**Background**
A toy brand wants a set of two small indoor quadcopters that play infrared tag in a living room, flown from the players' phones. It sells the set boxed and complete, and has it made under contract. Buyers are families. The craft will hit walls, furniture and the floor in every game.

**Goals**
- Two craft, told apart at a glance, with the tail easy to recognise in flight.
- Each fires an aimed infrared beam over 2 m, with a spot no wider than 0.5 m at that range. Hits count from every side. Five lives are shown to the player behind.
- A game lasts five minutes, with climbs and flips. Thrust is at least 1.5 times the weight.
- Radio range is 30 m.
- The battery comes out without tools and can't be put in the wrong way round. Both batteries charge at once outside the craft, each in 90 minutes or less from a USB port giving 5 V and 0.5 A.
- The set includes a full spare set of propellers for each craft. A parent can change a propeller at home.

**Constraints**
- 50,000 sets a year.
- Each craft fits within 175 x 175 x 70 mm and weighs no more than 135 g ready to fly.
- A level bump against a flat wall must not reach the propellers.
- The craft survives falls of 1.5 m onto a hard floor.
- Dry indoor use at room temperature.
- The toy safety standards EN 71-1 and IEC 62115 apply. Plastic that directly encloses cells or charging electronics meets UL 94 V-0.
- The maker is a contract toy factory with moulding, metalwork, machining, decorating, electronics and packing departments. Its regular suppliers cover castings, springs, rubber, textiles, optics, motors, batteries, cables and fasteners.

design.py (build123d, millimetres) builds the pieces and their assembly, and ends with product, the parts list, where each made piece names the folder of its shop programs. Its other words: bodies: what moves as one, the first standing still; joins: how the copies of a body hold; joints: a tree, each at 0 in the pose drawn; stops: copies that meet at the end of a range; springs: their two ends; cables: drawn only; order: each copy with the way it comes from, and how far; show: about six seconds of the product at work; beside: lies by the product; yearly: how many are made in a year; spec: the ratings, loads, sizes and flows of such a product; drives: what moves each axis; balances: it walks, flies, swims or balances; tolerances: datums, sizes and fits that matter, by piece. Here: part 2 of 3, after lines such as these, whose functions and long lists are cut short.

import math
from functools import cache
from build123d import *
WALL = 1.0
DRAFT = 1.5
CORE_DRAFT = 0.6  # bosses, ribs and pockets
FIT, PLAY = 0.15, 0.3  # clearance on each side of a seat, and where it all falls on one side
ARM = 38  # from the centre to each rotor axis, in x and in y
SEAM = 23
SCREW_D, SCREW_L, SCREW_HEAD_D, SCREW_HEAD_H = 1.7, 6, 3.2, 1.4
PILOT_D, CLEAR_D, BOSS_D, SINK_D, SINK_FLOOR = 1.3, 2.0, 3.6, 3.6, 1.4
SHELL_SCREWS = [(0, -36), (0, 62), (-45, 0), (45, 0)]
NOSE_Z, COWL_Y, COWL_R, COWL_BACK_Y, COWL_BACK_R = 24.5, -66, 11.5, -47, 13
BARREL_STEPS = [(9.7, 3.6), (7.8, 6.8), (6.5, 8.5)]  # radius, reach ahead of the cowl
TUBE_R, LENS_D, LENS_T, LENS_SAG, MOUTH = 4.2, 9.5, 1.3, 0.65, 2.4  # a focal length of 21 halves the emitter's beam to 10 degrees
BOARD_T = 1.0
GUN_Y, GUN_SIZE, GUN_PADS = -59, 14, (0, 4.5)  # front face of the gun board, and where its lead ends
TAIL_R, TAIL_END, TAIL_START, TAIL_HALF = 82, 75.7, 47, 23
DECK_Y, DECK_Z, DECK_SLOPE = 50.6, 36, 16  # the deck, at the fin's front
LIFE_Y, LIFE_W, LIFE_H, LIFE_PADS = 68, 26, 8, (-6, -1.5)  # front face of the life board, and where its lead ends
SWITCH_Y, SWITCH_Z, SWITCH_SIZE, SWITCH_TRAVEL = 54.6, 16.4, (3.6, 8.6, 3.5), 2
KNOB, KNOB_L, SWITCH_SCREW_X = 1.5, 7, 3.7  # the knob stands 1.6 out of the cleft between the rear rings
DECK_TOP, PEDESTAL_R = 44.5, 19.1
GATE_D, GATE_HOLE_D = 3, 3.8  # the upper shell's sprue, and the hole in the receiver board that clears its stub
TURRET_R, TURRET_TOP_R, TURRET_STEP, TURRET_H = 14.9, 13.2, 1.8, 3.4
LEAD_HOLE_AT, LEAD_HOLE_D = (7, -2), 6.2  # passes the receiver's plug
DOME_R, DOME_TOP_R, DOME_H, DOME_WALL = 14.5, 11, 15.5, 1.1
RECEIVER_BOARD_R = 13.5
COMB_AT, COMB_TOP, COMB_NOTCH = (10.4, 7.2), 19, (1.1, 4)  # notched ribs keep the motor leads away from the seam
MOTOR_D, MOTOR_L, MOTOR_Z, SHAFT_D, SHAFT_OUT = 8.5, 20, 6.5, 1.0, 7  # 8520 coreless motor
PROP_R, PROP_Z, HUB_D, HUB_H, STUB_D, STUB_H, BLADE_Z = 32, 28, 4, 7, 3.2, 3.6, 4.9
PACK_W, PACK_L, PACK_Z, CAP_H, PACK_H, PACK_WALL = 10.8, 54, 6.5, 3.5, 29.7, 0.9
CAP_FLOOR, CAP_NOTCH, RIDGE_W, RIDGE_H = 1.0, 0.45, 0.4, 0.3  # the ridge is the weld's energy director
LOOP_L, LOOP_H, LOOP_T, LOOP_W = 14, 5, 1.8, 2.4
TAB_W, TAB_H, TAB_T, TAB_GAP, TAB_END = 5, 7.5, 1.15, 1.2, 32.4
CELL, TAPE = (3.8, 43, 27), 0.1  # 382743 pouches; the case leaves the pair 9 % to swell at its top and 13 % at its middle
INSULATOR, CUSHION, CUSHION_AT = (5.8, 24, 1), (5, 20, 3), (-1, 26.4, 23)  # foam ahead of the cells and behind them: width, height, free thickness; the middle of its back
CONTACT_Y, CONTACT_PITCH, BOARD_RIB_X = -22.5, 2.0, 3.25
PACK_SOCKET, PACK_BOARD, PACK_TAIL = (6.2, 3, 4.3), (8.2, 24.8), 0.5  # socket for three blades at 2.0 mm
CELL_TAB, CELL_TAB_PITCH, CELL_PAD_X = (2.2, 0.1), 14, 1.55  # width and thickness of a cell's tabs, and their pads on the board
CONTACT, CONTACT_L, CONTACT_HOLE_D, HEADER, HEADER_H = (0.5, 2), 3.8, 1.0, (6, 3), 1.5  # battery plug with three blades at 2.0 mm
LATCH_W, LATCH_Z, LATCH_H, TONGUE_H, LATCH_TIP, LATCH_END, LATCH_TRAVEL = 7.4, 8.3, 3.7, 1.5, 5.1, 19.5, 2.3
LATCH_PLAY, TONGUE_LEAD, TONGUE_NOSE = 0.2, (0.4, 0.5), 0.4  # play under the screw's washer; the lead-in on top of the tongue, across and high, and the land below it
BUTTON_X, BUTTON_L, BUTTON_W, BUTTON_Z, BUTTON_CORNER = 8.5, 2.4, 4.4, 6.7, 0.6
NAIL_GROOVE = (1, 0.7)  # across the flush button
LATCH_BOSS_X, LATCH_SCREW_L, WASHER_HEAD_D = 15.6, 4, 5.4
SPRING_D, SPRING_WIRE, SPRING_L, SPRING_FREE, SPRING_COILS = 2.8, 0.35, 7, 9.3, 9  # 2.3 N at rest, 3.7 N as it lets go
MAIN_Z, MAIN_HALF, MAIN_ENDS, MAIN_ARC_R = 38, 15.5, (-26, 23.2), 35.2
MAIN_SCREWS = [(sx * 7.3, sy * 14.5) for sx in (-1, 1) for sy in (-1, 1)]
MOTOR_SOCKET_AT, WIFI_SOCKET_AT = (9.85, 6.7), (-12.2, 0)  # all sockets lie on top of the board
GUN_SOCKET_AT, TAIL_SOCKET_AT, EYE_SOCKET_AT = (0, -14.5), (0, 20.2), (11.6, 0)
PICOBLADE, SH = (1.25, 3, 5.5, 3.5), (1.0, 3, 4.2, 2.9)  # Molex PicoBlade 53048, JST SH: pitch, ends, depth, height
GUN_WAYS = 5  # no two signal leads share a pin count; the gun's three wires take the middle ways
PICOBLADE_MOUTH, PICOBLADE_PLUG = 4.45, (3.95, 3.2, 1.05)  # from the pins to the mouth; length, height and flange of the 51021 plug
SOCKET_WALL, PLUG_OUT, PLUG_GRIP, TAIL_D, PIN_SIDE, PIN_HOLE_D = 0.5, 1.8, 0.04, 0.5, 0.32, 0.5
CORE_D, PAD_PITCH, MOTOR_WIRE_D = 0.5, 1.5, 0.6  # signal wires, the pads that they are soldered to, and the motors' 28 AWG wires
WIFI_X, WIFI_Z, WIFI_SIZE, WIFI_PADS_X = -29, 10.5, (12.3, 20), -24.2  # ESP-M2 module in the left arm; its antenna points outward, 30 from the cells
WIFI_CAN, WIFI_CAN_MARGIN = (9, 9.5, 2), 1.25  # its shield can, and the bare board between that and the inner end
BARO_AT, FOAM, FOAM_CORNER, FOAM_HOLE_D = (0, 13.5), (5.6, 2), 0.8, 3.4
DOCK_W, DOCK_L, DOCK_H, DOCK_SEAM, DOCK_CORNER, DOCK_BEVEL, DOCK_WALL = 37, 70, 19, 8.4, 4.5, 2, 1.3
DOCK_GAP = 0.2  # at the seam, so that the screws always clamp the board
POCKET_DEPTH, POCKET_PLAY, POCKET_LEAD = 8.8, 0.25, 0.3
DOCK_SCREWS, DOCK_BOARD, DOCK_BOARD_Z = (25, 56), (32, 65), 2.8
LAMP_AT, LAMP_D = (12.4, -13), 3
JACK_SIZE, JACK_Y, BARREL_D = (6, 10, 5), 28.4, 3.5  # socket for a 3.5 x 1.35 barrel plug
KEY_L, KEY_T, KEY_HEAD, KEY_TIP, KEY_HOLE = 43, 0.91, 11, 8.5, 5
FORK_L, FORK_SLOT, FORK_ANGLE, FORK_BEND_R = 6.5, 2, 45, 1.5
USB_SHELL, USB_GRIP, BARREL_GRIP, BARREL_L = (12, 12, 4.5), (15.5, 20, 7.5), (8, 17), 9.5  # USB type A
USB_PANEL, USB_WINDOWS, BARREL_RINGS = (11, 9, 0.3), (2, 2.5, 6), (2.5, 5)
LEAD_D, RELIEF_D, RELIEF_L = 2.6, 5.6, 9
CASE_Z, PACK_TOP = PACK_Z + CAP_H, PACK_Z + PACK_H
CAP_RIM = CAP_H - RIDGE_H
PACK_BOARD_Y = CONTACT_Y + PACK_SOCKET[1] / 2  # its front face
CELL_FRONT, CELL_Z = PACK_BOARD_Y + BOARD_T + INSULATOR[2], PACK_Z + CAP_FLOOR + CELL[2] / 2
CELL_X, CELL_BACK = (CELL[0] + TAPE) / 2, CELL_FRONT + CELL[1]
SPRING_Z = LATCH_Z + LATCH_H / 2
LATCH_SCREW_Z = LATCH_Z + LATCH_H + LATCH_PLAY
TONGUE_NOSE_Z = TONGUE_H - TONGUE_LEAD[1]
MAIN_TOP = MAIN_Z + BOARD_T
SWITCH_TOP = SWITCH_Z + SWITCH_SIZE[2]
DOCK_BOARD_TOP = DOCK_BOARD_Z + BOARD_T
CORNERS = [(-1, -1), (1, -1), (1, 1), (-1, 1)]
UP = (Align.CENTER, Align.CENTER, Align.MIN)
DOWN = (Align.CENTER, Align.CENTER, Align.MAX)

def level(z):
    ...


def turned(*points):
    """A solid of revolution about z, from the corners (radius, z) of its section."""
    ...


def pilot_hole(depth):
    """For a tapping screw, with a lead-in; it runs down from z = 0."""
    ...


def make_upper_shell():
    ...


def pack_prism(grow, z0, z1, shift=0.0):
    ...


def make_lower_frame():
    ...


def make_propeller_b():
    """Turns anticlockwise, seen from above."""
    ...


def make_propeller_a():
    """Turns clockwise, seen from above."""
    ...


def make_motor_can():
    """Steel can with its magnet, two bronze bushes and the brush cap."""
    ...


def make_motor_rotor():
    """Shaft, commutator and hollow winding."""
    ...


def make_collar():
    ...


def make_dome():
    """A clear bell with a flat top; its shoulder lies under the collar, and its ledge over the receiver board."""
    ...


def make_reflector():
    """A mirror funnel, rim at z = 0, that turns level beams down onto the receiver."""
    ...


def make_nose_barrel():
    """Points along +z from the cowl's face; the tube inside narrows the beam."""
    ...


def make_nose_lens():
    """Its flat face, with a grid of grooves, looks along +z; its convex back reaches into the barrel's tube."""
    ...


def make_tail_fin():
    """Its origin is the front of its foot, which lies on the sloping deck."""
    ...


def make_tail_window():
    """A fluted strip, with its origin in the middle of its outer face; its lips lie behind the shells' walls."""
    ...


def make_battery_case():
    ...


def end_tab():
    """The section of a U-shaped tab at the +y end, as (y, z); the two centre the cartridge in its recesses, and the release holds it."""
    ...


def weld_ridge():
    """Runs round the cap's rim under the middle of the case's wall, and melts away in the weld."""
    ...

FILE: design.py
def make_battery_cap():
    """A tray for the cells' lower edges. The weld draws it in by the height of its ridge, which leaves 0.5 over the cells."""
    width, end = PACK_W - 2 * (PACK_WALL + CAP_NOTCH), CELL_BACK + PLAY
    with BuildPart() as lugs:  # one in each end of the case locates it
        add(pack_prism(-PACK_WALL - 0.1, CASE_Z - RIDGE_H, CASE_Z + 1.3, -PACK_Z))
        Box(PACK_W, 2 * end, PACK_H, mode=Mode.SUBTRACT)
    with BuildPart() as cap:
        add([pack_prism(0, PACK_Z, CASE_Z - RIDGE_H, -PACK_Z), lugs.part, weld_ridge()])
        with BuildSketch(Plane.YZ):
            Polygon(*end_tab(), align=None)
            mirror(about=Plane.YZ)
        extrude(amount=TAB_W / 2, both=True)
        with BuildSketch(level(CAP_RIM)):  # two hollows; the board stands on the rib between them
            Rectangle(width, 2 * end)
            with Locations((0, PACK_BOARD_Y + BOARD_T / 2)):
                Rectangle(width, BOARD_T + PLAY, mode=Mode.SUBTRACT)
        extrude(amount=CAP_FLOOR - CAP_RIM, taper=CORE_DRAFT, mode=Mode.SUBTRACT)
        with Locations((PACK_W / 2, 0, LATCH_Z - PACK_Z - 0.3)):  # the release's tongue enters here, under the case's lug
            Box(2 * CAP_NOTCH, LATCH_W + 0.6, CAP_H, align=UP, mode=Mode.SUBTRACT)
        with BuildSketch(Plane.YZ) as loop:  # pull loop
            with Locations((0, 0.5)):
                Rectangle(LOOP_L, LOOP_H + 0.5, align=(Align.CENTER, Align.MAX))
                fillet(loop.vertices().group_by(Axis.Y)[0], 2.2)
            with Locations((0, 0.5)):
                RectangleRounded(LOOP_L - 2 * LOOP_T, 2 * (LOOP_H + 0.5 - LOOP_T), 0.8, mode=Mode.SUBTRACT)
        extrude(amount=LOOP_W / 2, both=True)
    return cap.part


def make_cell():
    """Its origin is the middle of its front end. Its two tabs are folded round the insulator's edge, at +x, onto the back of the board."""
    (width, t), gap, fold = CELL_TAB, INSULATOR[2], INSULATOR[0] / 2 + FIT - CELL_X
    tip = CELL_PAD_X - 0.8 - CELL_X
    with BuildPart() as cell:
        Box(*CELL, align=(Align.CENTER, Align.MIN, Align.CENTER))
        fillet(cell.edges(), 1)
        with BuildSketch(level(-CELL_TAB_PITCH / 2), level(CELL_TAB_PITCH / 2)):
            Polygon((0, 0), (0, -t), (fold, -t), (fold, t - gap), (tip, t - gap), (tip, -gap), (fold + t, -gap), (fold + t, 0), align=None)
        extrude(amount=width / 2, both=True)
    return cell.part


def foam_pad(width, length, thickness):
    with BuildPart() as pad:
        with BuildSketch():
            RectangleRounded(width, length, FOAM_CORNER)
        extrude(amount=thickness)
    return pad.part


def make_cell_insulator():
    """Lies between the board's solder joints and the ends of the pouches."""
    return foam_pad(*INSULATOR)


def make_cell_cushion():
    """Squeezed by a third between the cells and the case's end, it presses them and their board against the case's ribs."""
    return foam_pad(*CUSHION)


def make_battery_socket():
    """Three ways, soldered flat on its board; its mouth is at z = 0."""
    w, d, h = PACK_SOCKET
    with BuildPart() as socket:
        Box(w, d, h, align=DOWN)
        with GridLocations(CONTACT_PITCH, 0, 3, 1):
            Box(*CONTACT, CONTACT_L, align=DOWN, mode=Mode.SUBTRACT)
            with Locations((0, d / 2, -h)):
                Box(2 * TAIL_D, TAIL_D / 2, PACK_TAIL, align=(Align.CENTER, Align.MAX, Align.MAX))
    return socket.part


def make_release():
    """Its origin lies under the craft's middle, on the level on which it slides. The passing lug lifts the tongue, whose lead-in then draws it down under the lug."""
    slot, ramp = BOSS_D + 2 * FIT, TONGUE_NOSE_Z - TONGUE_NOSE
    with BuildPart() as release:
        with BuildSketch(Plane.XZ):
            Polygon((LATCH_TIP + TONGUE_LEAD[0], TONGUE_H), (LATCH_TIP, TONGUE_NOSE_Z), (LATCH_TIP, ramp), (LATCH_TIP + ramp, 0),
                    (LATCH_END, 0), (LATCH_END, LATCH_H), (BUTTON_X + 2.4, LATCH_H), (BUTTON_X + 2.4, TONGUE_H), align=None)
        extrude(amount=LATCH_W / 2, both=True)
        with BuildSketch():
            with Locations((BUTTON_X, 0)):
                RectangleRounded(BUTTON_L, BUTTON_W, BUTTON_CORNER, align=(Align.MIN, Align.CENTER))
        extrude(amount=BUTTON_Z - LATCH_Z)
        with Locations((BUTTON_X + BUTTON_L / 2, 0, BUTTON_Z - LATCH_Z)):
            Box(NAIL_GROOVE[0], BUTTON_W, NAIL_GROOVE[1], align=UP, mode=Mode.SUBTRACT)
        with BuildSketch():  # the boss in this slot ends the travel both ways
            with Locations((LATCH_BOSS_X - LATCH_TRAVEL / 2, 0)):
                SlotCenterToCenter(LATCH_TRAVEL - 2 * FIT, slot)
        extrude(amount=LATCH_H, mode=Mode.SUBTRACT)
        with Locations(Plane.YZ.offset(LATCH_END)), Locations((0, LATCH_H / 2)):  # peg for the spring
            Cone(SPRING_D / 2 - SPRING_WIRE - 0.05, SPRING_D / 2 - SPRING_WIRE - 0.4, 1.6, align=UP)
    return release.part


def make_release_spring():
    with BuildPart() as spring:
        Cylinder(SPRING_D / 2, SPRING_L, align=UP)
        Cylinder(SPRING_D / 2 - SPRING_WIRE, SPRING_L, align=UP, mode=Mode.SUBTRACT)
    return spring.part


# ======== Bare boards, each with its underside at z = 0


def pin_row(count, pitch):
    return GridLocations(pitch, 0, count, 1)


def make_main_board():
    with BuildPart() as board:
        with BuildSketch():
            with Locations((0, sum(MAIN_ENDS) / 2)):
                Rectangle(2 * MAIN_HALF, MAIN_ENDS[1] - MAIN_ENDS[0])
            with GridLocations(2 * ARM, 2 * ARM, 2, 2):
                Circle(MAIN_ARC_R, mode=Mode.SUBTRACT)
            with Locations(MAIN_SCREWS):
                Circle(CLEAR_D / 2, mode=Mode.SUBTRACT)
            with Locations((0, CONTACT_Y)), pin_row(3, CONTACT_PITCH):
                Circle(CONTACT_HOLE_D / 2, mode=Mode.SUBTRACT)
            with GridLocations(2 * MOTOR_SOCKET_AT[0], 2 * MOTOR_SOCKET_AT[1], 2, 2), GridLocations(0, PICOBLADE[0], 1, 2):
                Circle(PIN_HOLE_D / 2, mode=Mode.SUBTRACT)
        extrude(amount=BOARD_T)
    return board.part


def make_receiver_board():
    with BuildPart() as board:
        Cylinder(RECEIVER_BOARD_R, BOARD_T, align=UP)
        Hole(GATE_HOLE_D / 2)
    return board.part


def make_gun_board():
    with BuildPart() as board:
        Box(GUN_SIZE, GUN_SIZE, BOARD_T, align=UP)
        with pin_row(2, 2.54):
            Hole(0.45)
    return board.part


def make_life_board():
    with BuildPart() as board:
        Box(LIFE_W, LIFE_H, BOARD_T, align=UP)
    return board.part


def make_battery_board():
    with BuildPart() as board:
        Box(*PACK_BOARD, BOARD_T, align=UP)
    return board.part


def make_dock_board():
    with BuildPart() as board:
        with BuildSketch():
            RectangleRounded(*DOCK_BOARD, 3)
            with GridLocations(*DOCK_SCREWS, 2, 2):
                Circle(CLEAR_D / 2, mode=Mode.SUBTRACT)
            with Locations((0, CONTACT_Y)), pin_row(3, CONTACT_PITCH):
                Circle(CONTACT_HOLE_D / 2, mode=Mode.SUBTRACT)
            with Locations((0, LAMP_AT[1])), pin_row(2, 2 * LAMP_AT[0]), GridLocations(0, 2.54, 1, 2):
                Circle(0.45, mode=Mode.SUBTRACT)
        extrude(amount=BOARD_T)
    return board.part


# ======== Bought parts on the boards and leads; each stands on its board at z = 0


def connector_width(family, ways):
    return family[0] * (ways - 1) + family[1]


def side_socket(ways):
    """JST SH, side entry; its mouth looks along -y."""
    _, _, depth, height = SH
    with BuildPart() as socket:
        Box(connector_width(SH, ways), depth, height, align=UP)
        add(side_plug(ways, 0), mode=Mode.SUBTRACT)
    return socket.part


def side_plug(ways, grip=PLUG_GRIP):
    _, _, depth, height = SH
    with BuildPart() as plug:
        with Locations((0, depth / 2 - 1, SOCKET_WALL)):
            Box(connector_width(SH, ways) - 3 * SOCKET_WALL + grip, depth - 1 + PLUG_OUT, height - 2 * SOCKET_WALL, align=(Align.CENTER, Align.MAX, Align.MIN))
            Box(connector_width(SH, ways) - 2 * SOCKET_WALL, depth - 1 + PLUG_OUT, SOCKET_WALL, align=(Align.CENTER, Align.MAX, Align.MIN))  # keys
    return plug.part


def make_motor_socket():
    """Molex PicoBlade, right angle, with its origin between its two pins; its mouth looks along -y, and pin 1 lies at -x."""
    pitch, _, depth, height = PICOBLADE
    with BuildPart() as socket:
        with Locations((0, -PICOBLADE_MOUTH)):
            Box(connector_width(PICOBLADE, 2), depth, height, align=(Align.CENTER, Align.MIN, Align.MIN))
        add(make_motor_plug(0), mode=Mode.SUBTRACT)
        with pin_row(2, pitch):
            Box(PIN_SIDE, PIN_SIDE, BOARD_T + 0.6, align=DOWN)
    return socket.part


def make_motor_plug(grip=PLUG_GRIP):
    (length, thick, flange), width, height = PICOBLADE_PLUG, connector_width(PICOBLADE, 2), PICOBLADE[3]
    with BuildPart() as plug:
        with Locations((0, -PICOBLADE_MOUTH, height / 2)):
            Box(width, flange, thick, align=(Align.CENTER, Align.MAX, Align.CENTER))
            Box(width - 3 * SOCKET_WALL + grip, length - flange, height - 2 * SOCKET_WALL, align=(Align.CENTER, Align.MIN, Align.CENTER))
        with Locations((0, -PICOBLADE_MOUTH, SOCKET_WALL)):  # keys
            Box(width - 2 * SOCKET_WALL, length - flange, SOCKET_WALL, align=(Align.CENTER, Align.MIN, Align.MIN))
    return plug.part


def make_wifi_socket():
    return side_socket(4)


def make_wifi_plug():
    return side_plug(4)


def make_small_socket():
    return side_socket(3)


def make_small_plug():
    return side_plug(3)


def make_gun_socket():
    return side_socket(GUN_WAYS)


def make_gun_plug():
    return side_plug(GUN_WAYS)


def make_tail_socket():
    return side_socket(8)


def make_tail_plug():
    return side_plug(8)


def blade_header(height):
    # Blades and their nylon body as one solid
    with BuildPart() as header:
        Box(*HEADER, height, align=UP)
        with pin_row(3, CONTACT_PITCH):
            Box(*CONTACT, height + CONTACT_L, align=UP)
            Box(CONTACT[0], CONTACT_HOLE_D - 0.2, BOARD_T + 0.5, align=DOWN)
        chamfer(header.edges().group_by(Axis.Z)[-1].filter_by(Axis.X), 0.4)
    return header.part


def make_battery_blades():
    return blade_header(HEADER_H)


def make_dock_blades():
    return blade_header(DOCK_H - POCKET_DEPTH - DOCK_BOARD_TOP)


def leaded_lamp(stand):
    """A 3 mm LED whose flange stands so far over its board, on a spacer."""
    with BuildPart() as lamp:
        Cylinder(LAMP_D / 2 + 0.4, stand + 1, align=UP)
        Cylinder(LAMP_D / 2, stand + 3.8, align=UP)
        with Locations((0, 0, stand + 3.8)):
            Sphere(LAMP_D / 2)
        with pin_row(2, 2.54):
            Box(TAIL_D, TAIL_D, BOARD_T + 0.6, align=DOWN)
    return lamp.part


def make_emitter():
    return leaded_lamp(0)


def make_dock_lamp():
    return leaded_lamp(DOCK_H - DOCK_BOARD_TOP - 5.5)


def make_receiver():
    with BuildPart() as receiver:
        Box(5, 4, 2.4, align=UP)
        with Locations((0, 0, 2.4)):
            Sphere(1.6)
    return receiver.part


def make_wifi_module():
    with BuildPart() as module:
        Box(*WIFI_SIZE, BOARD_T, align=UP)
        with Locations((0, WIFI_CAN_MARGIN - WIFI_SIZE[1] / 2, BOARD_T)):
            Box(*WIFI_CAN, align=(Align.CENTER, Align.MIN, Align.MIN))
    return module.part


def make_barometer_lid():
    """Open-cell foam that keeps light and the rotors' wash off the barometer."""
    return foam_pad(FOAM[0], *FOAM)


def make_barometer_foam():
    with BuildPart() as foam:
        add(make_barometer_lid())
        Hole(FOAM_HOLE_D / 2)
    return foam.part


def make_switch_body():
    """SS12D00 slide switch, with its face at z = 0 and its pins up."""
    with BuildPart() as body:
        Box(*SWITCH_SIZE, align=UP)
        Box(KNOB + 0.1, KNOB + SWITCH_TRAVEL, 2, align=UP, mode=Mode.SUBTRACT)
        with Locations((0, 0, 0.5)):
            Box(KNOB + 1.1, KNOB + SWITCH_TRAVEL + 2, 1.5, align=UP, mode=Mode.SUBTRACT)
        with Locations((0, 0, SWITCH_SIZE[2])), GridLocations(0, 2.54, 1, 3):
            Box(0.3, 0.6, 2.5, align=UP)
    return body.part


def make_switch_knob():
    with BuildPart() as knob:
        with Locations((0, 0, 0.5)):
            Box(KNOB, KNOB, KNOB_L + 0.5, align=DOWN)
            Box(KNOB + 1, KNOB + 2, 1.45, align=UP)
    return knob.part


def make_jack():
    """Its mouth looks along +y."""
    with BuildPart() as jack:
        Box(*JACK_SIZE, align=UP)
        with Locations(Plane.XZ.offset(-JACK_SIZE[1] / 2)), Locations((0, JACK_SIZE[2] / 2)):
            Cylinder(BARREL_D / 2 + 0.15, 8, align=UP, mode=Mode.SUBTRACT)
            with Locations((0, 0, 1)):
                Cylinder(0.65, 7, align=UP)
    return jack.part


def tapping_screw(length, head_d, head_h):
    r = SCREW_D / 2
    with BuildPart() as screw:
        add(turned((0, -length), (0.2, -length), (r, 0.8 * SCREW_D - length), (r, 0), (head_d / 2, 0), (head_d / 2, 0.5), (SCREW_HEAD_D / 2, 0.6), (SCREW_HEAD_D / 2 - 0.5, head_h), (0, head_h)))
        with Locations((0, 0, head_h)), PolarLocations(0, 2, angular_range=180):
            Box(1.7, 0.4, 0.8, align=DOWN, mode=Mode.SUBTRACT)
    return screw.part


def make_screw():
    return tapping_screw(SCREW_L, SCREW_HEAD_D, SCREW_HEAD_H)


def make_washer_screw():
    return tapping_screw(LATCH_SCREW_L, WASHER_HEAD_D, SCREW_HEAD_H)


# ======== Charging dock, with its origin on the floor under its middle


def dock_block(inset, z, taper):
    """One half's body from the seam to z, or with an inset the room in it."""
    with BuildPart() as block:
        with BuildSketch(level(DOCK_SEAM)):
            RectangleRounded(DOCK_W - 2 * inset, DOCK_L - 2 * inset, DOCK_CORNER - inset)
        extrude(amount=z - DOCK_SEAM, taper=taper)
        chamfer(block.edges().group_by(Axis.Z)[-1 if z > DOCK_SEAM else 0], DOCK_BEVEL - 0.6 * inset if z > DOCK_SEAM else 1 - 0.4 * inset)
    return block.part


def dock_pocket(grow, floor):
    """The cartridge stands in it on its head."""
    head = PACK_TOP + DOCK_H - POCKET_DEPTH
    return pack_prism(POCKET_PLAY + grow, head - DOCK_H, head - floor, -head).rotate(Axis.Y, 180)


def make_dock_top():
    floor = DOCK_H - POCKET_DEPTH
    with BuildPart() as top:
        add(dock_block(0, DOCK_H, DRAFT))
        add(dock_block(DOCK_WALL, DOCK_H - DOCK_WALL, DRAFT), mode=Mode.SUBTRACT)
        add(dock_pocket(DOCK_WALL, floor - DOCK_WALL))
        add(dock_pocket(0, floor), mode=Mode.SUBTRACT)
        chamfer(top.faces().sort_by(Axis.Z)[-1].inner_wires()[0].edges(), POCKET_LEAD)
        with BuildSketch(level(DOCK_BOARD_TOP)):  # screw bosses, which clamp the board
            with GridLocations(*DOCK_SCREWS, 2, 2):
                Circle(BOSS_D / 2)
        extrude(amount=DOCK_H - DOCK_WALL / 2 - DOCK_BOARD_TOP, taper=-CORE_DRAFT)
        with Locations(level(DOCK_BOARD_TOP)), GridLocations(*DOCK_SCREWS, 2, 2):
            add(pilot_hole(SCREW_L - 1), rotation=(180, 0, 0), mode=Mode.SUBTRACT)
        with Locations((0, LAMP_AT[1], DOCK_H)), pin_row(2, 2 * LAMP_AT[0]):
            CounterSinkHole(LAMP_D / 2 + FIT, LAMP_D / 2 + 0.6, 2 * DOCK_WALL, 90)
        with Locations((0, CONTACT_Y, floor)):
            Box(HEADER[0] + 0.4, HEADER[1] + 0.4, 3 * DOCK_WALL, mode=Mode.SUBTRACT)
    return top.part


def jack_notch():
    with BuildPart() as notch:
        with BuildSketch(Plane.XZ.offset(-DOCK_L / 2)):
            with Locations((0, DOCK_BOARD_TOP + JACK_SIZE[2] / 2 + 1.5)):
                SlotCenterToCenter(3, BARREL_D + 0.7, rotation=90)
        extrude(amount=DOCK_WALL + 1, both=True)
    return notch.part


def make_dock_base():
    sink = DOCK_BOARD_Z - WALL
    with BuildPart() as base:
        add(dock_block(0, 0, DRAFT))
        add([dock_block(DOCK_WALL, DOCK_WALL, DRAFT), jack_notch()], mode=Mode.SUBTRACT)
        split(bisect_by=level(DOCK_SEAM - DOCK_GAP), keep=Keep.BOTTOM)
        with Locations(level(DOCK_BOARD_Z)), GridLocations(*DOCK_SCREWS, 2, 2):
            Cone(SINK_D / 2 + DOCK_WALL, SINK_D / 2 + WALL, DOCK_BOARD_Z - WALL, align=DOWN)
        with Locations(Plane.XY.rotated((180, 0, 0))), GridLocations(*DOCK_SCREWS, 2, 2):
            CounterBoreHole(CLEAR_D / 2, SINK_D / 2, sink, DOCK_H)
    return base.part


# ======== Propeller key and leads


def key_outline():
    """The flat blank along +x, from the middle of the eye to the line where the bend begins and on to the fork's tips."""
    bend = math.radians(FORK_ANGLE) * (FORK_BEND_R + 0.43 * KEY_T)
    return KEY_L - KEY_HEAD / 2, bend, KEY_L - KEY_HEAD / 2 + bend + FORK_L


def make_propeller_key():
    start = key_outline()[0]
    with BuildPart() as key:
        with BuildSketch():
            Circle(KEY_HEAD / 2)
            Polygon((0, KEY_HEAD / 2), (0, -KEY_HEAD / 2), (start - 2, -KEY_TIP / 2), (start, -KEY_TIP / 2), (start, KEY_TIP / 2), (start - 2, KEY_TIP / 2), align=None)
            Circle(KEY_HOLE / 2, mode=Mode.SUBTRACT)
        extrude(amount=KEY_T)
        hinge = Axis((start, 0, KEY_T + FORK_BEND_R), (0, -1, 0))
        revolve(key.faces().sort_by(Axis.X)[-1], hinge, FORK_ANGLE)
        with BuildSketch() as fork:
            Rectangle(FORK_L, KEY_TIP, align=(Align.MIN, Align.CENTER))
            fillet(fork.vertices().group_by(Axis.X)[-1], 1.5)
            with Locations((FORK_L, 0)):
                SlotOverall(2 * (FORK_L - 2), FORK_SLOT, mode=Mode.SUBTRACT)
        add(extrude(amount=KEY_T, mode=Mode.PRIVATE).moved(Pos(start, 0)).rotate(hinge, FORK_ANGLE))
    return key.part


def strain_relief(z):
    """A ribbed cone behind a plug, which points along +x."""
    ribs = [(RELIEF_D / 2 - k * 0.25 - groove, -k * RELIEF_L / 4 - step) for k in range(4) for groove, step in ((0, 0), (0, 1.4), (0.5, 1.5), (0.5, RELIEF_L / 4 - 0.1))]
    return turned((0, 0), *ribs, (0, ribs[-1][1])).rotate(Axis.Y, 90).moved(Pos(0, 0, z))


def make_usb_plug():
    w, length, h = USB_GRIP
    with BuildPart() as plug:
        Box(length, w, h, align=(Align.MIN, Align.CENTER, Align.MIN))
        chamfer(plug.edges().filter_by(Axis.Z).group_by(Axis.X)[0], 4)
        fillet(plug.edges().filter_by(Plane.XY), 1.2)
        with Locations((length / 2 + 1, 0, 0), (length / 2 + 1, 0, h)):  # sunk panels for finger and thumb
            Box(*USB_PANEL[:2], 2 * USB_PANEL[2], mode=Mode.SUBTRACT)
        add(strain_relief(h / 2))
    return plug.part


def make_usb_shell():
    w, length, h = USB_SHELL
    with BuildPart() as shell:
        with Locations((USB_GRIP[1], 0, USB_GRIP[2] / 2)):
            Box(length, w, h, align=(Align.MIN, Align.CENTER, Align.CENTER))
            with Locations((3, 0, 0)):
                Box(length, w - 0.6, h / 2 - 0.3, align=(Align.MIN, Align.CENTER, Align.MIN), mode=Mode.SUBTRACT)
            with Locations((length / 2, 0, 0)), GridLocations(0, USB_WINDOWS[2], 1, 2):  # windows for the socket's springs
                Box(*USB_WINDOWS[:2], h, align=UP, mode=Mode.SUBTRACT)
    return shell.part


def make_barrel_plug():
    d, length = BARREL_GRIP
    with BuildPart() as plug:
        with Locations(Plane.YZ), Locations((0, d / 2)):
            Cylinder(d / 2, length, align=UP)
        fillet(plug.edges().filter_by(GeomType.CIRCLE), 0.9)
        with Locations([Plane.YZ.offset(x) for x in BARREL_RINGS]), Locations((0, d / 2)):
            Torus(d / 2, 0.4, mode=Mode.SUBTRACT)
        add(strain_relief(d / 2))
    return plug.part


def make_barrel_tip():
    with BuildPart() as tip:
        with Locations(Plane.YZ.offset(BARREL_GRIP[1])), Locations((0, BARREL_GRIP[0] / 2)):
            Cylinder(BARREL_D / 2, BARREL_L, align=UP)
            with Locations((0, 0, 1.5)):
                Cylinder(0.7, BARREL_L, align=UP, mode=Mode.SUBTRACT)
    return tip.part


# ======== Where everything stands

CRAFT = [Location(), Pos(-186, 113) * Rot(0, 0, 6)]  # blue, red
BLADE_ANGLES = [(85, 8, 12, 13), (54, 110, 74, 115)]  # for each craft, in the order of CORNERS
DOCKS = [Pos(-227.5, -47) * Rot(0, 0, 5), Pos(-68.5, 118) * Rot(0, 0, 184.5)]
USB_PLUGS = [Pos(-198, 20.5) * Rot(0, 0, 192), Pos(22, 211.5)]
BARREL_PLUGS = [Pos(-198.5, 6.5) * Rot(0, 0, 209), Pos(33, 198) * Rot(0, 0, -8)]
KEY_AT = Pos(62.5, 143) * Rot(0, 0, -83)
SPARES = [  # the red and the blue heap, from the bottom up: hand, place, then turn, tilt and roll
    [("B", (-141.6, -48.6, 7.1), -14.5, -1.8, 180), ("A", (-160.6, -58.5, 0.3), -38.5, -5.6, -6.1), ("B", (-152.1, -51.6, 12.2), -47.1, -3, 170.9), ("A", (-155.4, -47.4, 5.8), -158.1, -2.2, 17.4)],
    [("B", (-3.1, 134.6, 0.2), -44.5, 6.9, 0), ("A", (-13.6, 119.7, 1.5), -171.5, 8.2, -17.3), ("A", (16.1, 141.9, 11.4), -7.7, 10.4, -179.4), ("B", (19.9, 109.8, 9.2), 177, -4.7, 175.4)],
]
HAND_A, HAND_B = (1, 3), (0, 2)  # corners whose rotors turn clockwise, and anticlockwise
HANGING, AHEAD = Rot(180, 0, 0), Rot(90, 0, 0)
NOSE_AT = Pos(0, COWL_Y, NOSE_Z) * AHEAD
GUN_AT = Pos(0, GUN_Y, NOSE_Z) * AHEAD
WIFI_AT = Plane((WIFI_X, BOARD_T / 2, WIFI_Z + WIFI_SIZE[0] / 2), x_dir=(0, 0, 1), z_dir=(0, -1, 0)).location
MOTOR_SOCKETS = [Pos(sx * MOTOR_SOCKET_AT[0], sy * MOTOR_SOCKET_AT[1], MAIN_TOP) * Rot(0, 0, 90 * sx) for sx, sy in CORNERS]
WIFI_SOCKET = Pos(*WIFI_SOCKET_AT, MAIN_TOP) * Rot(0, 0, -90)
GUN_SOCKET = Pos(*GUN_SOCKET_AT, MAIN_TOP)
EYE_SOCKET = Pos(*EYE_SOCKET_AT, MAIN_TOP) * Rot(0, 0, -90)
TAIL_SOCKET = Pos(*TAIL_SOCKET_AT, MAIN_TOP) * Rot(0, 0, 180)
DOCK_SCREW_PLACES = [Pos(sx * DOCK_SCREWS[0] / 2, sy * DOCK_SCREWS[1] / 2, DOCK_BOARD_Z - WALL) * HANGING for sx, sy in CORNERS]


def on_each(units, piece, *places):
    return [unit * place * piece for unit in units for place in places or [Location()]]


def at_rotors(hand, z):
    return [Pos(CORNERS[k][0] * ARM, CORNERS[k][1] * ARM, z) for k in hand]


def propellers(craft, hand, piece):
    """Two of one hand on a craft, and two spares of their colour on the floor."""
    fitted = [CRAFT[craft] * place * Rot(0, 0, BLADE_ANGLES[craft][k]) * piece for k, place in zip(hand, at_rotors(hand, PROP_Z))]
    spare = [Pos(at) * Rot(0, 0, turn) * Rot(0, tilt, 0) * Rot(roll, 0, 0) * piece for letter, at, turn, tilt, roll in SPARES[craft] if (letter == "A") == (hand is HAND_A)]
    return fitted + spare


if __name__ == "__main__":
    shell, prop_a, prop_b, can, rotor, screw, lamp = make_upper_shell(), make_propeller_a(), make_propeller_b(), make_motor_can(), make_motor_rotor(), make_screw(), make_dock_lamp()
    pack, deck = Pos(0, 0, PACK_Z), Pos(0, 0, DECK_TOP)
    assembly = Compound(children=[
        *on_each(CRAFT, make_lower_frame()),  # Lower frame
        CRAFT[0] * shell,  # Blue shell-1
        CRAFT[1] * shell,  # Red shell-1
        *on_each(CRAFT, can, *at_rotors(HAND_A, MOTOR_Z)),  # Motor A can
        *on_each(CRAFT, rotor, *at_rotors(HAND_A, MOTOR_Z)),  # Motor A rotor
        *on_each(CRAFT, can, *at_rotors(HAND_B, MOTOR_Z)),  # Motor B can
        *on_each(CRAFT, rotor, *at_rotors(HAND_B, MOTOR_Z)),  # Motor B rotor
        *propellers(0, HAND_A, prop_a),  # Red propeller A
        *propellers(0, HAND_B, prop_b),  # Red propeller B
        *propellers(1, HAND_A, prop_a),  # Blue propeller A
        *propellers(1, HAND_B, prop_b),  # Blue propeller B
        *on_each(CRAFT, make_collar(), deck),  # Collar
        *on_each(CRAFT, make_dome(), deck),  # Dome
        *on_each(CRAFT, make_reflector(), deck * Pos(0, 0, DOME_H - DOME_WALL)),  # Reflector
        *on_each(CRAFT, make_receiver_board(), deck * Pos(0, 0, TURRET_H)),  # Receiver board
        *on_each(CRAFT, make_receiver(), deck * Pos(0, 0, TURRET_H + BOARD_T)),  # Infrared receiver
        *on_each(CRAFT, make_nose_barrel(), NOSE_AT),  # Nose barrel
        *on_each(CRAFT, make_nose_lens(), NOSE_AT * Pos(0, 0, BARREL_STEPS[-1][1] - MOUTH)),  # Nose lens
        *on_each(CRAFT, make_gun_board(), GUN_AT * Pos(0, 0, -BOARD_T)),  # Gun board
        *on_each(CRAFT, make_emitter(), GUN_AT),  # Infrared emitter
        *on_each(CRAFT, make_tail_fin(), Pos(0, DECK_Y, DECK_Z)),  # Tail fin
        *on_each(CRAFT, make_tail_window(), Pos(0, TAIL_END, SEAM)),  # Tail window
        *on_each(CRAFT, make_life_board(), Pos(0, LIFE_Y, SEAM) * Rot(-90, 0, 0)),  # Life board
        *on_each(CRAFT, make_switch_body(), Pos(0, SWITCH_Y, SWITCH_Z)),  # Switch body
        *on_each(CRAFT, make_switch_knob(), Pos(0, SWITCH_Y - SWITCH_TRAVEL / 2, SWITCH_Z)),  # Switch knob
        *on_each(CRAFT, make_main_board(), Pos(0, 0, MAIN_Z)),  # Main board
        *on_each(CRAFT, make_barometer_foam(), Pos(*BARO_AT, MAIN_TOP)),  # Barometer foam
        *on_each(CRAFT, make_barometer_lid(), Pos(*BARO_AT, MAIN_TOP + FOAM[1])),  # Barometer lid
        *on_each(CRAFT, make_battery_blades(), Pos(0, CONTACT_Y, MAIN_Z) * HANGING),  # Battery blades
        *on_each(CRAFT, make_motor_socket(), *MOTOR_SOCKETS),  # Motor socket
        *on_each(CRAFT, make_motor_plug(), *MOTOR_SOCKETS),  # Motor plug
        *on_each(CRAFT, make_wifi_socket(), WIFI_SOCKET),  # Radio socket
        *on_each(CRAFT, make_wifi_plug(), WIFI_SOCKET),  # Radio plug
        *on_each(CRAFT, make_gun_socket(), GUN_SOCKET),  # Gun socket
        *on_each(CRAFT, make_gun_plug(), GUN_SOCKET),  # Gun plug
        *on_each(CRAFT, make_small_socket(), EYE_SOCKET),  # Three-way socket
        *on_each(CRAFT, make_small_plug(), EYE_SOCKET),  # Three-way plug
        *on_each(CRAFT, make_tail_socket(), TAIL_SOCKET),  # Tail socket
        *on_each(CRAFT, make_tail_plug(), TAIL_SOCKET),  # Tail plug
        *on_each(CRAFT, make_wifi_module(), WIFI_AT),  # Radio module
        *on_each(CRAFT, make_release(), Pos(0, 0, LATCH_Z)),  # Battery release
        *on_each(CRAFT, make_release_spring(), Pos(LATCH_END, 0, SPRING_Z) * Rot(0, 90, 0)),  # Release spring
        *on_each(CRAFT, make_washer_screw(), Pos(LATCH_BOSS_X, 0, LATCH_SCREW_Z)),  # Release screw
        *on_each(CRAFT, make_washer_screw(), Pos(SWITCH_SCREW_X, SWITCH_Y, SWITCH_TOP)),  # Switch screw

        *on_each(CRAFT, screw, *(Pos(x, y, MAIN_TOP) for x, y in MAIN_SCREWS)),  # Board screw
        *on_each(CRAFT, screw, *(Pos(x, y, SEAM - SINK_FLOOR) * HANGING for x, y in SHELL_SCREWS)),  # Shell screw
        *on_each(CRAFT, make_battery_case(), pack),  # Battery case
        *on_each(CRAFT, make_battery_cap(), pack),  # Battery cap
        *on_each(CRAFT, make_cell(), *(Pos(way * CELL_X, CELL_FRONT, CELL_Z) * Rot(0, 90 - 90 * way, 0) for way in (-1, 1))),  # Cell
        *on_each(CRAFT, make_cell_insulator(), Pos(0, CELL_FRONT, CASE_Z + PACK_BOARD[1] / 2) * AHEAD),  # Cell insulator
        *on_each(CRAFT, make_cell_cushion(), Pos(CUSHION_AT) * AHEAD),  # Cell cushion
        *on_each(CRAFT, make_battery_board(), Pos(0, PACK_BOARD_Y + BOARD_T, CASE_Z + PACK_BOARD[1] / 2) * AHEAD),  # Battery board
        *on_each(CRAFT, make_battery_socket(), Pos(0, CONTACT_Y, PACK_TOP)),  # Battery socket
        *on_each(DOCKS, make_dock_top()),  # Dock top
        *on_each(DOCKS, make_dock_base()),  # Dock base
        *on_each(DOCKS, make_dock_board(), Pos(0, 0, DOCK_BOARD_Z)),  # Dock board
        *on_each(DOCKS, make_dock_blades(), Pos(0, CONTACT_Y, DOCK_BOARD_TOP)),  # Dock blades
        *on_each(DOCKS, make_jack(), Pos(0, JACK_Y, DOCK_BOARD_TOP)),  # Dock jack
        *on_each(DOCKS, lamp, Pos(-LAMP_AT[0], LAMP_AT[1], DOCK_BOARD_TOP) * Rot(0, 0, 90)),  # Power lamp
        *on_each(DOCKS, lamp, Pos(*LAMP_AT, DOCK_BOARD_TOP) * Rot(0, 0, 90)),  # Charge lamp
        *on_each(DOCKS, screw, *DOCK_SCREW_PLACES),  # Dock screw
        *on_each(USB_PLUGS, make_usb_plug()),  # USB plug
        *on_each(USB_PLUGS, make_usb_shell()),  # USB shell
        *on_each(BARREL_PLUGS, make_barrel_plug()),  # Barrel plug
        *on_each(BARREL_PLUGS, make_barrel_tip()),  # Barrel tip
        KEY_AT * make_propeller_key(),  # Propeller key-1
    ])


# ======== The product


def made(folder, material, finish, **more):
    return {"folder": folder, "material": material, "finish": finish, **more}


def bought(name, material, finish, grams, **more):
    return {"bought": name, "material": material, "finish": finish, "grams": grams, **more}


def tapping(name, length):
    return bought(name, "steel", "blackened steel", 0.13, threads=[{"male": True, "d": SCREW_D, "pitch": -0.64, "from": [0, 0, 0], "to": [0, 0, -length]}])


BLUE, RED, BLACK = "#1f3aa5 plastic", "#dc2430 plastic", "black plastic"
MOTOR = "coreless brushed motor 8520, 7.4 V 8 W output, 1 x 7 mm shaft, "
SWITCH = "slide switch SS12D00G7, 0.5 A 50 V"
USB, BARREL = "USB type A plug of the 5 V charging lead", "3.5 x 1.35 barrel plug of the 5 V charging lead"
SCREW = "pan-head tapping screw 1.7 x 6 for plastics, cross recess"
WASHER_SCREW = "washer-head tapping screw 1.7 x 4 for plastics, cross recess"
PIECES = {
    "Lower frame": made("lower_frame", "PC/ABS", BLACK),  # softens later than ABS round the hot motors
    "Blue shell": made("upper_shell", "ABS", BLUE),
    "Red shell": made("upper_shell", "ABS", RED),
    "Red propeller A": made("propeller_a", "PP", "#f8504c plastic"),
    "Red propeller B": made("propeller_b", "PP", "#f8504c plastic"),
    "Blue propeller A": made("propeller_a", "PP", "#4a66d8 plastic"),
    "Blue propeller B": made("propeller_b", "PP", "#4a66d8 plastic"),
    "Collar": made("collar", "ABS", "#d4d6da paint"),
    "Dome": made("dome", "PC", "clear"),
    "Reflector": made("reflector", "ABS", "chrome"),
    "Nose barrel": made("nose_barrel", "ABS", BLACK),
    "Nose lens": made("nose_lens", "PC", "clear"),
    "Tail fin": made("tail_fin", "ABS", "#d4d6da paint"),
    "Tail window": made("tail_window", "PC", "clear"),
    "Barometer foam": made("barometer_foam", "foam", "black foam"),
    "Barometer lid": made("barometer_lid", "foam", "black foam"),
    "Cell insulator": made("cell_insulator", "foam", "black foam"),
    "Cell cushion": made("cell_cushion", "foam", "black foam"),
    "Battery release": made("battery_release", "acetal (POM)", BLACK),
    "Release spring": made("release_spring", "stainless steel 304", "stainless steel"),
    "Battery case": made("battery_case", "ABS V0", BLACK),
    "Battery cap": made("battery_cap", "ABS V0", BLACK),
    "Dock top": made("dock_top", "ABS V0", "#2b2b2f plastic"),
    "Dock base": made("dock_base", "ABS V0", "#2b2b2f plastic"),
    "Propeller key": made("propeller_key", "steel DC01", "nickel"),
    "Main board": made("main_board", "FR4", "green plastic"),
    "Receiver board": made("receiver_board", "FR4", BLACK),
    "Gun board": made("gun_board", "FR4", "green plastic"),
    "Life board": made("life_board", "FR4", "green plastic"),
    "Battery board": made("battery_board", "FR4", "green plastic"),
    "Dock board": made("dock_board", "FR4", "green plastic"),
    "Motor A can": bought(MOTOR + "clockwise", "steel", "nickel", 4.1),
    "Motor A rotor": bought(MOTOR + "clockwise", "steel", "steel", 0.9),
    "Motor B can": bought(MOTOR + "anticlockwise", "steel", "nickel", 4.1),
    "Motor B rotor": bought(MOTOR + "anticlockwise", "steel", "steel", 0.9),
    "Infrared receiver": bought("infrared receiver IRM-H638T, 38 kHz 3.3 V", "epoxy", BLACK, 0.1),
    "Infrared emitter": bought("infrared LED 3 mm, 940 nm, 20 degree beam, 100 mA 0.15 W", "epoxy", "clear", 0.1),
    "Switch body": bought(SWITCH, "steel", "nickel", 0.25),
    "Switch knob": bought(SWITCH, "acetal (POM)", BLACK, 0.05),
    "Battery blades": bought("battery plug with 3 gold-plated blades, 2.0 mm pitch, 7 A", "brass", "gold", 0.1),
    "Dock blades": bought("raised battery plug with 3 gold-plated blades, 2.0 mm pitch, 7 A", "brass", "gold", 0.25),
    "Battery socket": bought("battery socket for 3 blades, 2.0 mm pitch, surface mount, 7 A", "PA6", BLACK, 0.15),
    "Motor socket": bought("Molex PicoBlade socket 53048-0210, right angle, 2 A on 28 AWG", "PA6", "white plastic", 0.08),
    "Motor plug": bought("Molex PicoBlade plug 51021-0200, 2 A on 28 AWG", "PA6", "white plastic", 0.04),
    "Radio socket": bought("JST SH socket SM04B-SRSS, 1 A", "PA6", "white plastic", 0.08),
    "Radio plug": bought("JST SH plug SHR-04V, 1 A", "PA6", "white plastic", 0.06),
    "Gun socket": bought("JST SH socket SM05B-SRSS, 1 A", "PA6", "white plastic", 0.1),
    "Gun plug": bought("JST SH plug SHR-05V, 1 A", "PA6", "white plastic", 0.07),
    "Three-way socket": bought("JST SH socket SM03B-SRSS, 1 A", "PA6", "white plastic", 0.07),
    "Three-way plug": bought("JST SH plug SHR-03V, 1 A", "PA6", "white plastic", 0.04),
    "Tail socket": bought("JST SH socket SM08B-SRSS, 1 A", "PA6", "white plastic", 0.14),
    "Tail plug": bought("JST SH plug SHR-08V, 1 A", "PA6", "white plastic", 0.1),
    "Radio module": bought("Wi-Fi module ESP-M2 with its antenna, 2.4 GHz, 3.3 V 0.3 W", "FR4", "nickel", 0.9),
    "Cell": bought("lithium polymer pouch cell 382743, 3.7 V 350 mAh 25 C", "aluminium", "aluminium", 8.5),
    "Release screw": tapping(WASHER_SCREW, LATCH_SCREW_L),
    "Switch screw": tapping(WASHER_SCREW, LATCH_SCREW_L),
    "Board screw": tapping(SCREW, SCREW_L),
    "Shell screw": tapping(SCREW, SCREW_L),
    "Dock screw": tapping(SCREW, SCREW_L),
    "Dock jack": bought("DC socket 3.5 x 1.35, surface mount, 2 A", "PA6", BLACK, 0.5),
    "Power lamp": bought("red LED 3 mm, 20 mA 0.04 W, on its spacer", "epoxy", "#5a1c1c plastic", 0.2),
    "Charge lamp": bought("green LED 3 mm, 20 mA 0.04 W, on its spacer", "epoxy", "#1c4a2a plastic", 0.2),
    "USB plug": bought(USB, "PVC", BLACK, 3.5),
    "USB shell": bought(USB, "steel", "nickel", 1.5),
    "Barrel plug": bought(BARREL, "PVC", BLACK, 1.5),
    "Barrel tip": bought(BARREL, "brass", "nickel", 0.5),
}
COLOURS, PLACES = ("blue", "red"), ("front left", "front right", "rear right", "rear left")  # as seen from ahead
FITTED = ("Red", "Blue")  # the colour of each craft's propellers
GROUND = "frame"
Z_UP, Z_DOWN = [0, 0, 1], [0, 0, -1]


def point(unit, *xyz):
    return [round(v, 3) for v in (unit * Pos(*xyz)).position]


def way(unit, *xyz):
    return [round(v, 5) for v in ((unit * Pos(*xyz)).position - unit.position).normalized()]


def copies(name, count, unit):
    """The names of a piece's copies in one craft or dock, which has so many of them."""
    return [f"{name}-{unit * count + k + 1}" for k in range(count)]


def lead(unit, d, finish, points, first, last, body=GROUND):
    """A cable through points in a unit's frame; first and last are the ways in which it leaves and arrives."""
    ways = [first, *((Vector(b) - Vector(a)).normalized() + (Vector(c) - Vector(b)).normalized() for a, b, c in zip(points, points[1:], points[2:])), last]
    return {"d": d, "finish": finish, "through": [[body, point(unit, *p), way(unit, *w)] for p, w in zip(points, ways)]}


def cores(unit, colours, stations, first, last, d=CORE_D):
    """Wires side by side; each station is a point on their middle line and the step from one wire to the next."""
    for k, colour in enumerate(colours):
        points = [tuple(Vector(at) + Vector(step) * (k - (len(colours) - 1) / 2)) for at, step in stations]
        yield lead(unit, d, f"{colour} plastic", points, first, last)


def motor_leads(unit, corner):
    """Out of the cup's foot, along the groove in the inner spoke, through the hatch and the comb, and up round the board's edge to the plug, whose pin 1 is plus."""
    (sx, sy), d, root = CORNERS[corner], MOTOR_WIRE_D, math.sqrt(2)
    colours = ("red", "blue") if corner in HAND_A else ("white", "black")
    run = [(0.6, MOTOR_Z), (3.4, 4), (8, 5.6), (15, 9.2), (22, 10), (29, 10), (34, 9.9), (36.8, 12.6)]  # distance from the rotor axis, z
    end, y, z = MOTOR_SOCKET_AT[0] + PICOBLADE_MOUTH + PICOBLADE_PLUG[2], MOTOR_SOCKET_AT[1], MAIN_TOP + PICOBLADE[3] / 2
    stations = [((ARM - r / root, ARM - r / root, height), (d / root, -d / root, 0)) for r, height in run]
    stations += [((*COMB_AT, COMB_TOP - 2.6), (d, 0, 0)), ((11, 4.2, 19.5), (d, 0.1, 0)), ((14, 3.8, 25), (0.4, d, 0)), ((17.6, 5.4, 32), (0, 0.8, 0)),
                 ((end + 2.3, y, z - 2.3), (0, PICOBLADE[0], 0)), ((end, y, z), (0, PICOBLADE[0], 0))]
    mirrored = [[(sx * v[0], sy * v[1], v[2]) for v in station] for station in stations]
    return cores(unit, colours[::sx * sy], mirrored, Z_DOWN, (-sx, 0, 0), d)


def craft_cables(c):
    unit, z, out = CRAFT[c], MAIN_TOP + SH[3] / 2, SH[2] / 2 + PLUG_OUT
    tail_y, pin_z = TAIL_SOCKET_AT[1] + out, SWITCH_TOP + 2.5
    flat, upright, ahead, astern = (CORE_D, 0, 0), (0, 0, CORE_D), (0, -1, 0), (0, 1, 0)
    left, right, radio_x = (-1, 0, 0), (1, 0, 0), WIFI_SOCKET_AT[0] - out
    coil = [(-1.5, -6.5, 42.8), (-8, -4, 43.8), (-7.5, 4.5, 44.3), (-1, 7.5, 44.4), (5.5, 5.5, 44.4), (7, 1.5, 44.6)]  # slack, so that the top can be held aside to plug it in
    cables = [one for corner in range(4) for one in motor_leads(unit, corner)]
    cables += cores(unit, ("red", "yellow", "black"), [
        ((0, GUN_SOCKET_AT[1] - out, z), (SH[0], 0, 0)), ((0.4, -26, z), flat), ((2.6, -33, 38.6), upright), ((2.7, -38, 36.4), upright), ((1, -46, 31.5), (-0.4, 0, 0.4)),
        ((0, -52, 29.2), (-2 * CORE_D, 0, 0)), ((GUN_PADS[0], GUN_Y + BOARD_T, NOSE_Z + GUN_PADS[1]), (-PAD_PITCH, 0, 0))], ahead, ahead)
    cables += cores(unit, ("white", "red", "black"), [
        ((EYE_SOCKET_AT[0] - out, EYE_SOCKET_AT[1], z), (0, -SH[0], 0)), ((3, -1.8, z + 1), (0.3, -0.5, 0.3)), *((at, upright) for at in coil),
        ((*LEAD_HOLE_AT, DECK_TOP + TURRET_H), (0, PAD_PITCH, 0))], left, Z_UP)
    cables += cores(unit, ("red", *["grey"] * 5), [
        ((-SH[0], tail_y, z), (SH[0], 0, 0)), ((-1, 30, z - 0.9), flat), ((-1.2, 38, 35.5), flat), ((-2, 47, 29.5), flat), ((-4.4, 55, 26), (0.7, 0, 0)), ((LIFE_PADS[0], 62, 24.8), (1.2, 0, 0)),
        ((LIFE_PADS[0], LIFE_Y, SEAM - LIFE_PADS[1]), (PAD_PITCH, 0, 0))], astern, astern)
    cables += cores(unit, ("green", "white", "black", "red"), [
        ((WIFI_PADS_X, 0, WIFI_Z + WIFI_SIZE[0]), (PAD_PITCH, 0, 0)), ((-24, 0, 28), (0.7, -0.4, 0)), ((-20.5, 0, 33.5), (0, -0.7, 0)),
        ((radio_x - 2.1, 0, z - 2.1), (0, -SH[0], 0)), ((radio_x, 0, z), (0, -SH[0], 0))], Z_UP, right)
    for x, y in ((2.5, SWITCH_Y), (3.5, SWITCH_Y + 2.54)):  # the switch's middle and rear pins: it is on with its knob astern
        cables.append(lead(unit, CORE_D, "red plastic", [(x, tail_y, z), (x - 0.8, 30, z - 0.9), (x - 1.5, 38, 36), (x - 2, 47, 31.5), (0, y, pin_z + 3), (0, y, pin_z)], astern, Z_DOWN))
    return cables


# Each charging lead lies in a hank, from its USB plug to its barrel plug.
HANKS = [
    [(-172, 19.5, 4.2), (-152, 24, 2), (-132, 27, 1.4), (-117, 13, 1.4), (-131, -1, 1.4), (-152, 8, 1.4), (-172, 17.5, 2.2), (-187, 16.5, 7), (-204, 11.5, 10), (-220, 10, 9.5), (-229, 19, 9), (-220, 28, 9.2),
     (-205, 27, 9.2), (-190, 23.5, 9), (-172, 18, 7), (-146, 23, 4.4), (-128, 15, 4.2), (-119, 0, 2.6), (-131, -11, 1.4), (-152, 3, 4.1), (-172, 15.5, 4.2)],
    [(-2, 202.5, 4.2), (-30, 200.5, 1.6), (-50, 197, 1.4), (-62, 185, 1.4), (-49, 174, 1.4), (-24, 187, 1.4), (-2, 200.3, 2.2), (16, 192, 1.4), (34, 184, 1.4), (51, 184, 3), (61, 199, 8), (47, 214, 9.2),
     (24, 212, 9.4), (-2, 201, 7), (-30, 197, 4.4), (-46, 196, 4.2), (-55, 187, 4.2), (-46, 178, 4.2), (-35, 182, 4.2), (-22, 190.5, 4.2), (-2, 198.5, 4.2)],
]
WAISTS = [(-172, 17.5), (-2, 200.5)]


def charging_lead(k):
    start, end = point(USB_PLUGS[k], 0.1 - RELIEF_L, 0, USB_GRIP[2] / 2), point(BARREL_PLUGS[k], 0.1 - RELIEF_L, 0, BARREL_GRIP[0] / 2)
    return lead(Location(), LEAD_D, "black rubber", [start, *HANKS[k], end], way(USB_PLUGS[k], -1, 0, 0), way(BARREL_PLUGS[k], 1, 0, 0))


def twist_tie(x, y):
    """Wound once round the waist of a hank, with its end standing up."""
    turn = [(1, 2.6, 0.6), (1, 4, 4.2), (0.7, 1.6, 8.6), (0.3, -2, 8), (0, -3.9, 4), (-0.4, -2.6, 0.7), (-0.8, 0, 0.45), (-1.2, 2.8, 0.9), (-1.5, 4.1, 4.4), (-3, 4, 10), (-6, 6, 15)]
    return lead(Pos(x, y), 0.7, "black plastic", turn, (0, 1, 0.6), (-1, 1, 1.5))


def put(names, direction=None, travel=None, **more):
    return {"put": [names] if isinstance(names, str) else names, **({"from": direction, "travel": travel} if direction else {}), **more}


bodies, joins, joints, stops, drives, springs, order = {GROUND: []}, [], [], [], [], [], []
for c, (unit, colour) in enumerate(zip(CRAFT, COLOURS)):
    def one(name):
        return f"{name}-{c + 1}"

    frame, top, main = one("Lower frame"), f"{colour.title()} shell-1", one("Main board")
    forward, back, left, right = way(unit, 0, -1, 0), way(unit, 0, 1, 0), way(unit, -1, 0, 0), way(unit, 1, 0, 0)
    motors, blades = [], []
    for letter, hand in (("A", HAND_A), ("B", HAND_B)):
        for k, corner in enumerate(hand):
            name, at = f"{colour} {PLACES[corner]} rotor", point(unit, CORNERS[corner][0] * ARM, CORNERS[corner][1] * ARM, MOTOR_Z + MOTOR_L)
            stator, shaft, blade = copies(f"Motor {letter} can", 2, c)[k], copies(f"Motor {letter} rotor", 2, c)[k], f"{FITTED[c]} propeller {letter}-{k + 1}"
            bodies[name] = [shaft, blade]
            joins += [[stator, frame, "press"], [blade, shaft, "press"]]  # the can on straight crush ribs, the propeller by its plain bore
            joints.append({"name": name, "type": "hinge", "on": GROUND, "moves": name, "at": at, "axis": Z_DOWN if letter == "A" else Z_UP})
            drives.append({"joint": name, "by": [stator, shaft], "rated": 0.002, "peak": 0.0033, "speed": 126000})  # 30 g of thrust at 16,400 rpm, 48 g at 21,000
            motors.append(put([stator, shaft], Z_UP, 30))  # plug first, through the cup's foot
            blades.append(blade)

    release, battery, switch = (f"{colour} {part}" for part in ("release", "battery", "switch"))
    cells, pads = copies("Cell", 2, c), [one("Cell insulator"), one("Cell cushion")]
    bodies[release] = [one("Battery release")]
    bodies[battery] = [one("Battery case"), one("Battery cap"), one("Battery board"), one("Battery socket"), *cells, *pads]
    bodies[switch] = [one("Switch knob")]
    joints += [
        {"name": release, "type": "slide", "on": GROUND, "moves": release, "at": point(unit, BUTTON_X, 0, LATCH_Z), "axis": right, "range": [0, LATCH_TRAVEL]},
        # Its cut corners let the cartridge in one way round only.
        {"name": battery, "type": "slide", "on": GROUND, "moves": battery, "at": point(unit, 0, 0, SEAM), "axis": Z_DOWN, "range": [0, PACK_H + 2], "after": {release: LATCH_TRAVEL},
         "comes_out": True, "lifted": True, "holds_by": [one("Battery release"), one("Battery case")]},
        {"name": switch, "type": "slide", "on": GROUND, "moves": switch, "at": point(unit, 0, SWITCH_Y, SWITCH_Z), "axis": back, "range": [0, SWITCH_TRAVEL], "holds_by": [one("Switch body"), one("Switch knob")]},
    ]
    stops += [{"joint": release, "at": end, "between": [one("Battery release"), frame]} for end in (0, LATCH_TRAVEL)]
    stops += [{"joint": switch, "at": end, "between": [one("Switch knob"), one("Switch body")]} for end in (0, SWITCH_TRAVEL)]
    stops.append({"joint": battery, "at": 0, "between": [one("Battery case"), frame]})
    springs.append({"copy": one("Release spring"), "from": [release, point(unit, LATCH_END, 0, SPRING_Z)], "to": [GROUND, point(unit, LATCH_END + SPRING_L, 0, SPRING_Z)]})

    sockets = [*copies("Motor socket", 4, c), one("Radio socket"), one("Gun socket"), one("Three-way socket"), one("Tail socket")]
    plugs = [name.replace("socket", "plug") for name in sockets]
    mouths = [*(right if sx > 0 else left for sx, _ in CORNERS), left, forward, left, back]
    joins += [[socket, main, "solder"] for socket in sockets] + [[plug, socket, "press"] for socket, plug in zip(sockets, plugs)]  # plugs hold by their own friction locks
    joins += [
        [top, frame, "snap"], [one("Collar"), top, "glue"], [one("Tail fin"), top, "glue"], [one("Reflector"), one("Dome"), "glue"],
        [one("Receiver board"), top, "glue"], [one("Infrared receiver"), one("Receiver board"), "solder"], [one("Infrared emitter"), one("Gun board"), "solder"], [one("Battery blades"), main, "solder"],
        [one("Nose lens"), one("Nose barrel"), "glue"], [one("Barometer foam"), main, "glue"], [one("Barometer lid"), one("Barometer foam"), "glue"],
        [one("Radio module"), frame, "glue"],
        [one("Battery socket"), one("Battery board"), "solder"],
        [one("Battery cap"), one("Battery case"), "weld"],  # ultrasonic; the cap is drawn standing on its ridge, before that melts down
        *([cell, one("Battery board"), "solder"] for cell in cells),
        [*cells, "glue"], *([cell, one("Battery cap"), "glue"] for cell in cells), *([pad, cells[0], "glue"] for pad in pads),  # double-sided tape
    ]
    order += [
        put(frame, Z_UP, 50) if c else put(frame),
        put(one("Battery release"), path=[[LATCH_TRAVEL * v for v in right], [0, 0, 35]]),
        put(one("Release spring"), Z_UP, 35),
        put(one("Release screw"), Z_UP, 35),
        put([one("Switch body"), one("Switch knob")], Z_UP, 20),
        put(one("Switch screw"), Z_UP, 20),
        *motors,
        put([one("Radio module"), one("Life board"), one("Tail window")], Z_UP, 30),
        {"group": f"{colour} gun", "steps": [put(one("Gun board")), put(one("Infrared emitter"), forward, 10)]},
        {"group": f"{colour} nose", "steps": [put(one("Nose barrel")), put(one("Nose lens"), forward, 10), put(f"@{colour} gun", back, 10)]},
        put(f"@{colour} nose", Z_UP, 30),
        {"group": f"{colour} controller", "steps": [
            put(main), put(one("Battery blades"), Z_DOWN, 10), put([one("Barometer foam"), *sockets], Z_UP, 10), put(one("Barometer lid"), Z_UP, 10)]},
        put(f"@{colour} controller", Z_UP, 20),
        put(copies("Board screw", len(MAIN_SCREWS), c), Z_UP, 10),
        *(put(plug, path=[[3.4 * v for v in mouth], [0, 0, 10]]) for plug, mouth in zip(plugs, mouths)),
        {"group": f"{colour} eye", "steps": [put(one("Receiver board")), put(one("Infrared receiver"), Z_UP, 10)]},
        {"group": f"{colour} dome", "steps": [put(one("Dome")), put(one("Reflector"), Z_DOWN, 20)]},
        {"group": f"{colour} top", "steps": [put(top), put(f"@{colour} eye", Z_UP, 10), put(f"@{colour} dome", Z_UP, 15), put(one("Collar"), Z_UP, 20), put(one("Tail fin"), Z_UP, 20)]},
        put(f"@{colour} top", Z_UP, 30),
        put(copies("Shell screw", 4, c), Z_DOWN, 25),
        put(blades, Z_UP, 20),
        # On the bench the cells lie open like a book, one on each side of the board, while their straight tabs are soldered to its back. They are then shut over the insulator.
        {"group": f"{colour} cells", "steps": [
            put(one("Battery board")), put(one("Battery socket"), forward, 10), put(cells[0], left, 10), put(cells[1], right, 10), put(pads[0], Z_UP, 30), put(pads[1], back, 10)]},
        {"group": battery, "steps": [put(one("Battery case")), put(f"@{colour} cells", Z_DOWN, 30), put(one("Battery cap"), Z_DOWN, 12)]},
        put(f"@{battery}", Z_DOWN, 40, aside={one("Battery release"): [LATCH_TRAVEL * v for v in right]}),
    ]

beside = []
for d in range(2):
    parts = [f"{name}-{d + 1}" for name in ("Dock blades", "Dock jack", "Power lamp", "Charge lamp")]
    board, top, base = (f"Dock {name}-{d + 1}" for name in ("board", "top", "base"))
    joins += [[part, board, "solder"] for part in parts]
    order += [
        {"group": f"charger {d + 1}", "steps": [put(board), put(parts, Z_UP, 20)]},
        {"group": f"dock {d + 1}", "steps": [put(top), put(f"@charger {d + 1}", Z_DOWN, 25), put(base, Z_DOWN, 15), put(copies("Dock screw", 4, d), Z_DOWN, 12)]},
        put(f"@dock {d + 1}", Z_UP, 30),
        put([f"USB plug-{d + 1}", f"USB shell-{d + 1}"], Z_UP, 20),
        put([f"Barrel plug-{d + 1}", f"Barrel tip-{d + 1}"], Z_UP, 20),
    ]
    beside += [f"USB plug-{d + 1}", f"Barrel plug-{d + 1}"]
spares = [f"{colour} propeller {letter}-{3 + [row[0] for row in heap[:k]].count(letter)}" for colour, heap in zip(FITTED, SPARES) for k, (letter, *_) in enumerate(heap)]
order += [put(name, Z_UP, 30) for name in (*spares, "Propeller key-1")]
rotors = [drive["joint"] for drive in drives]
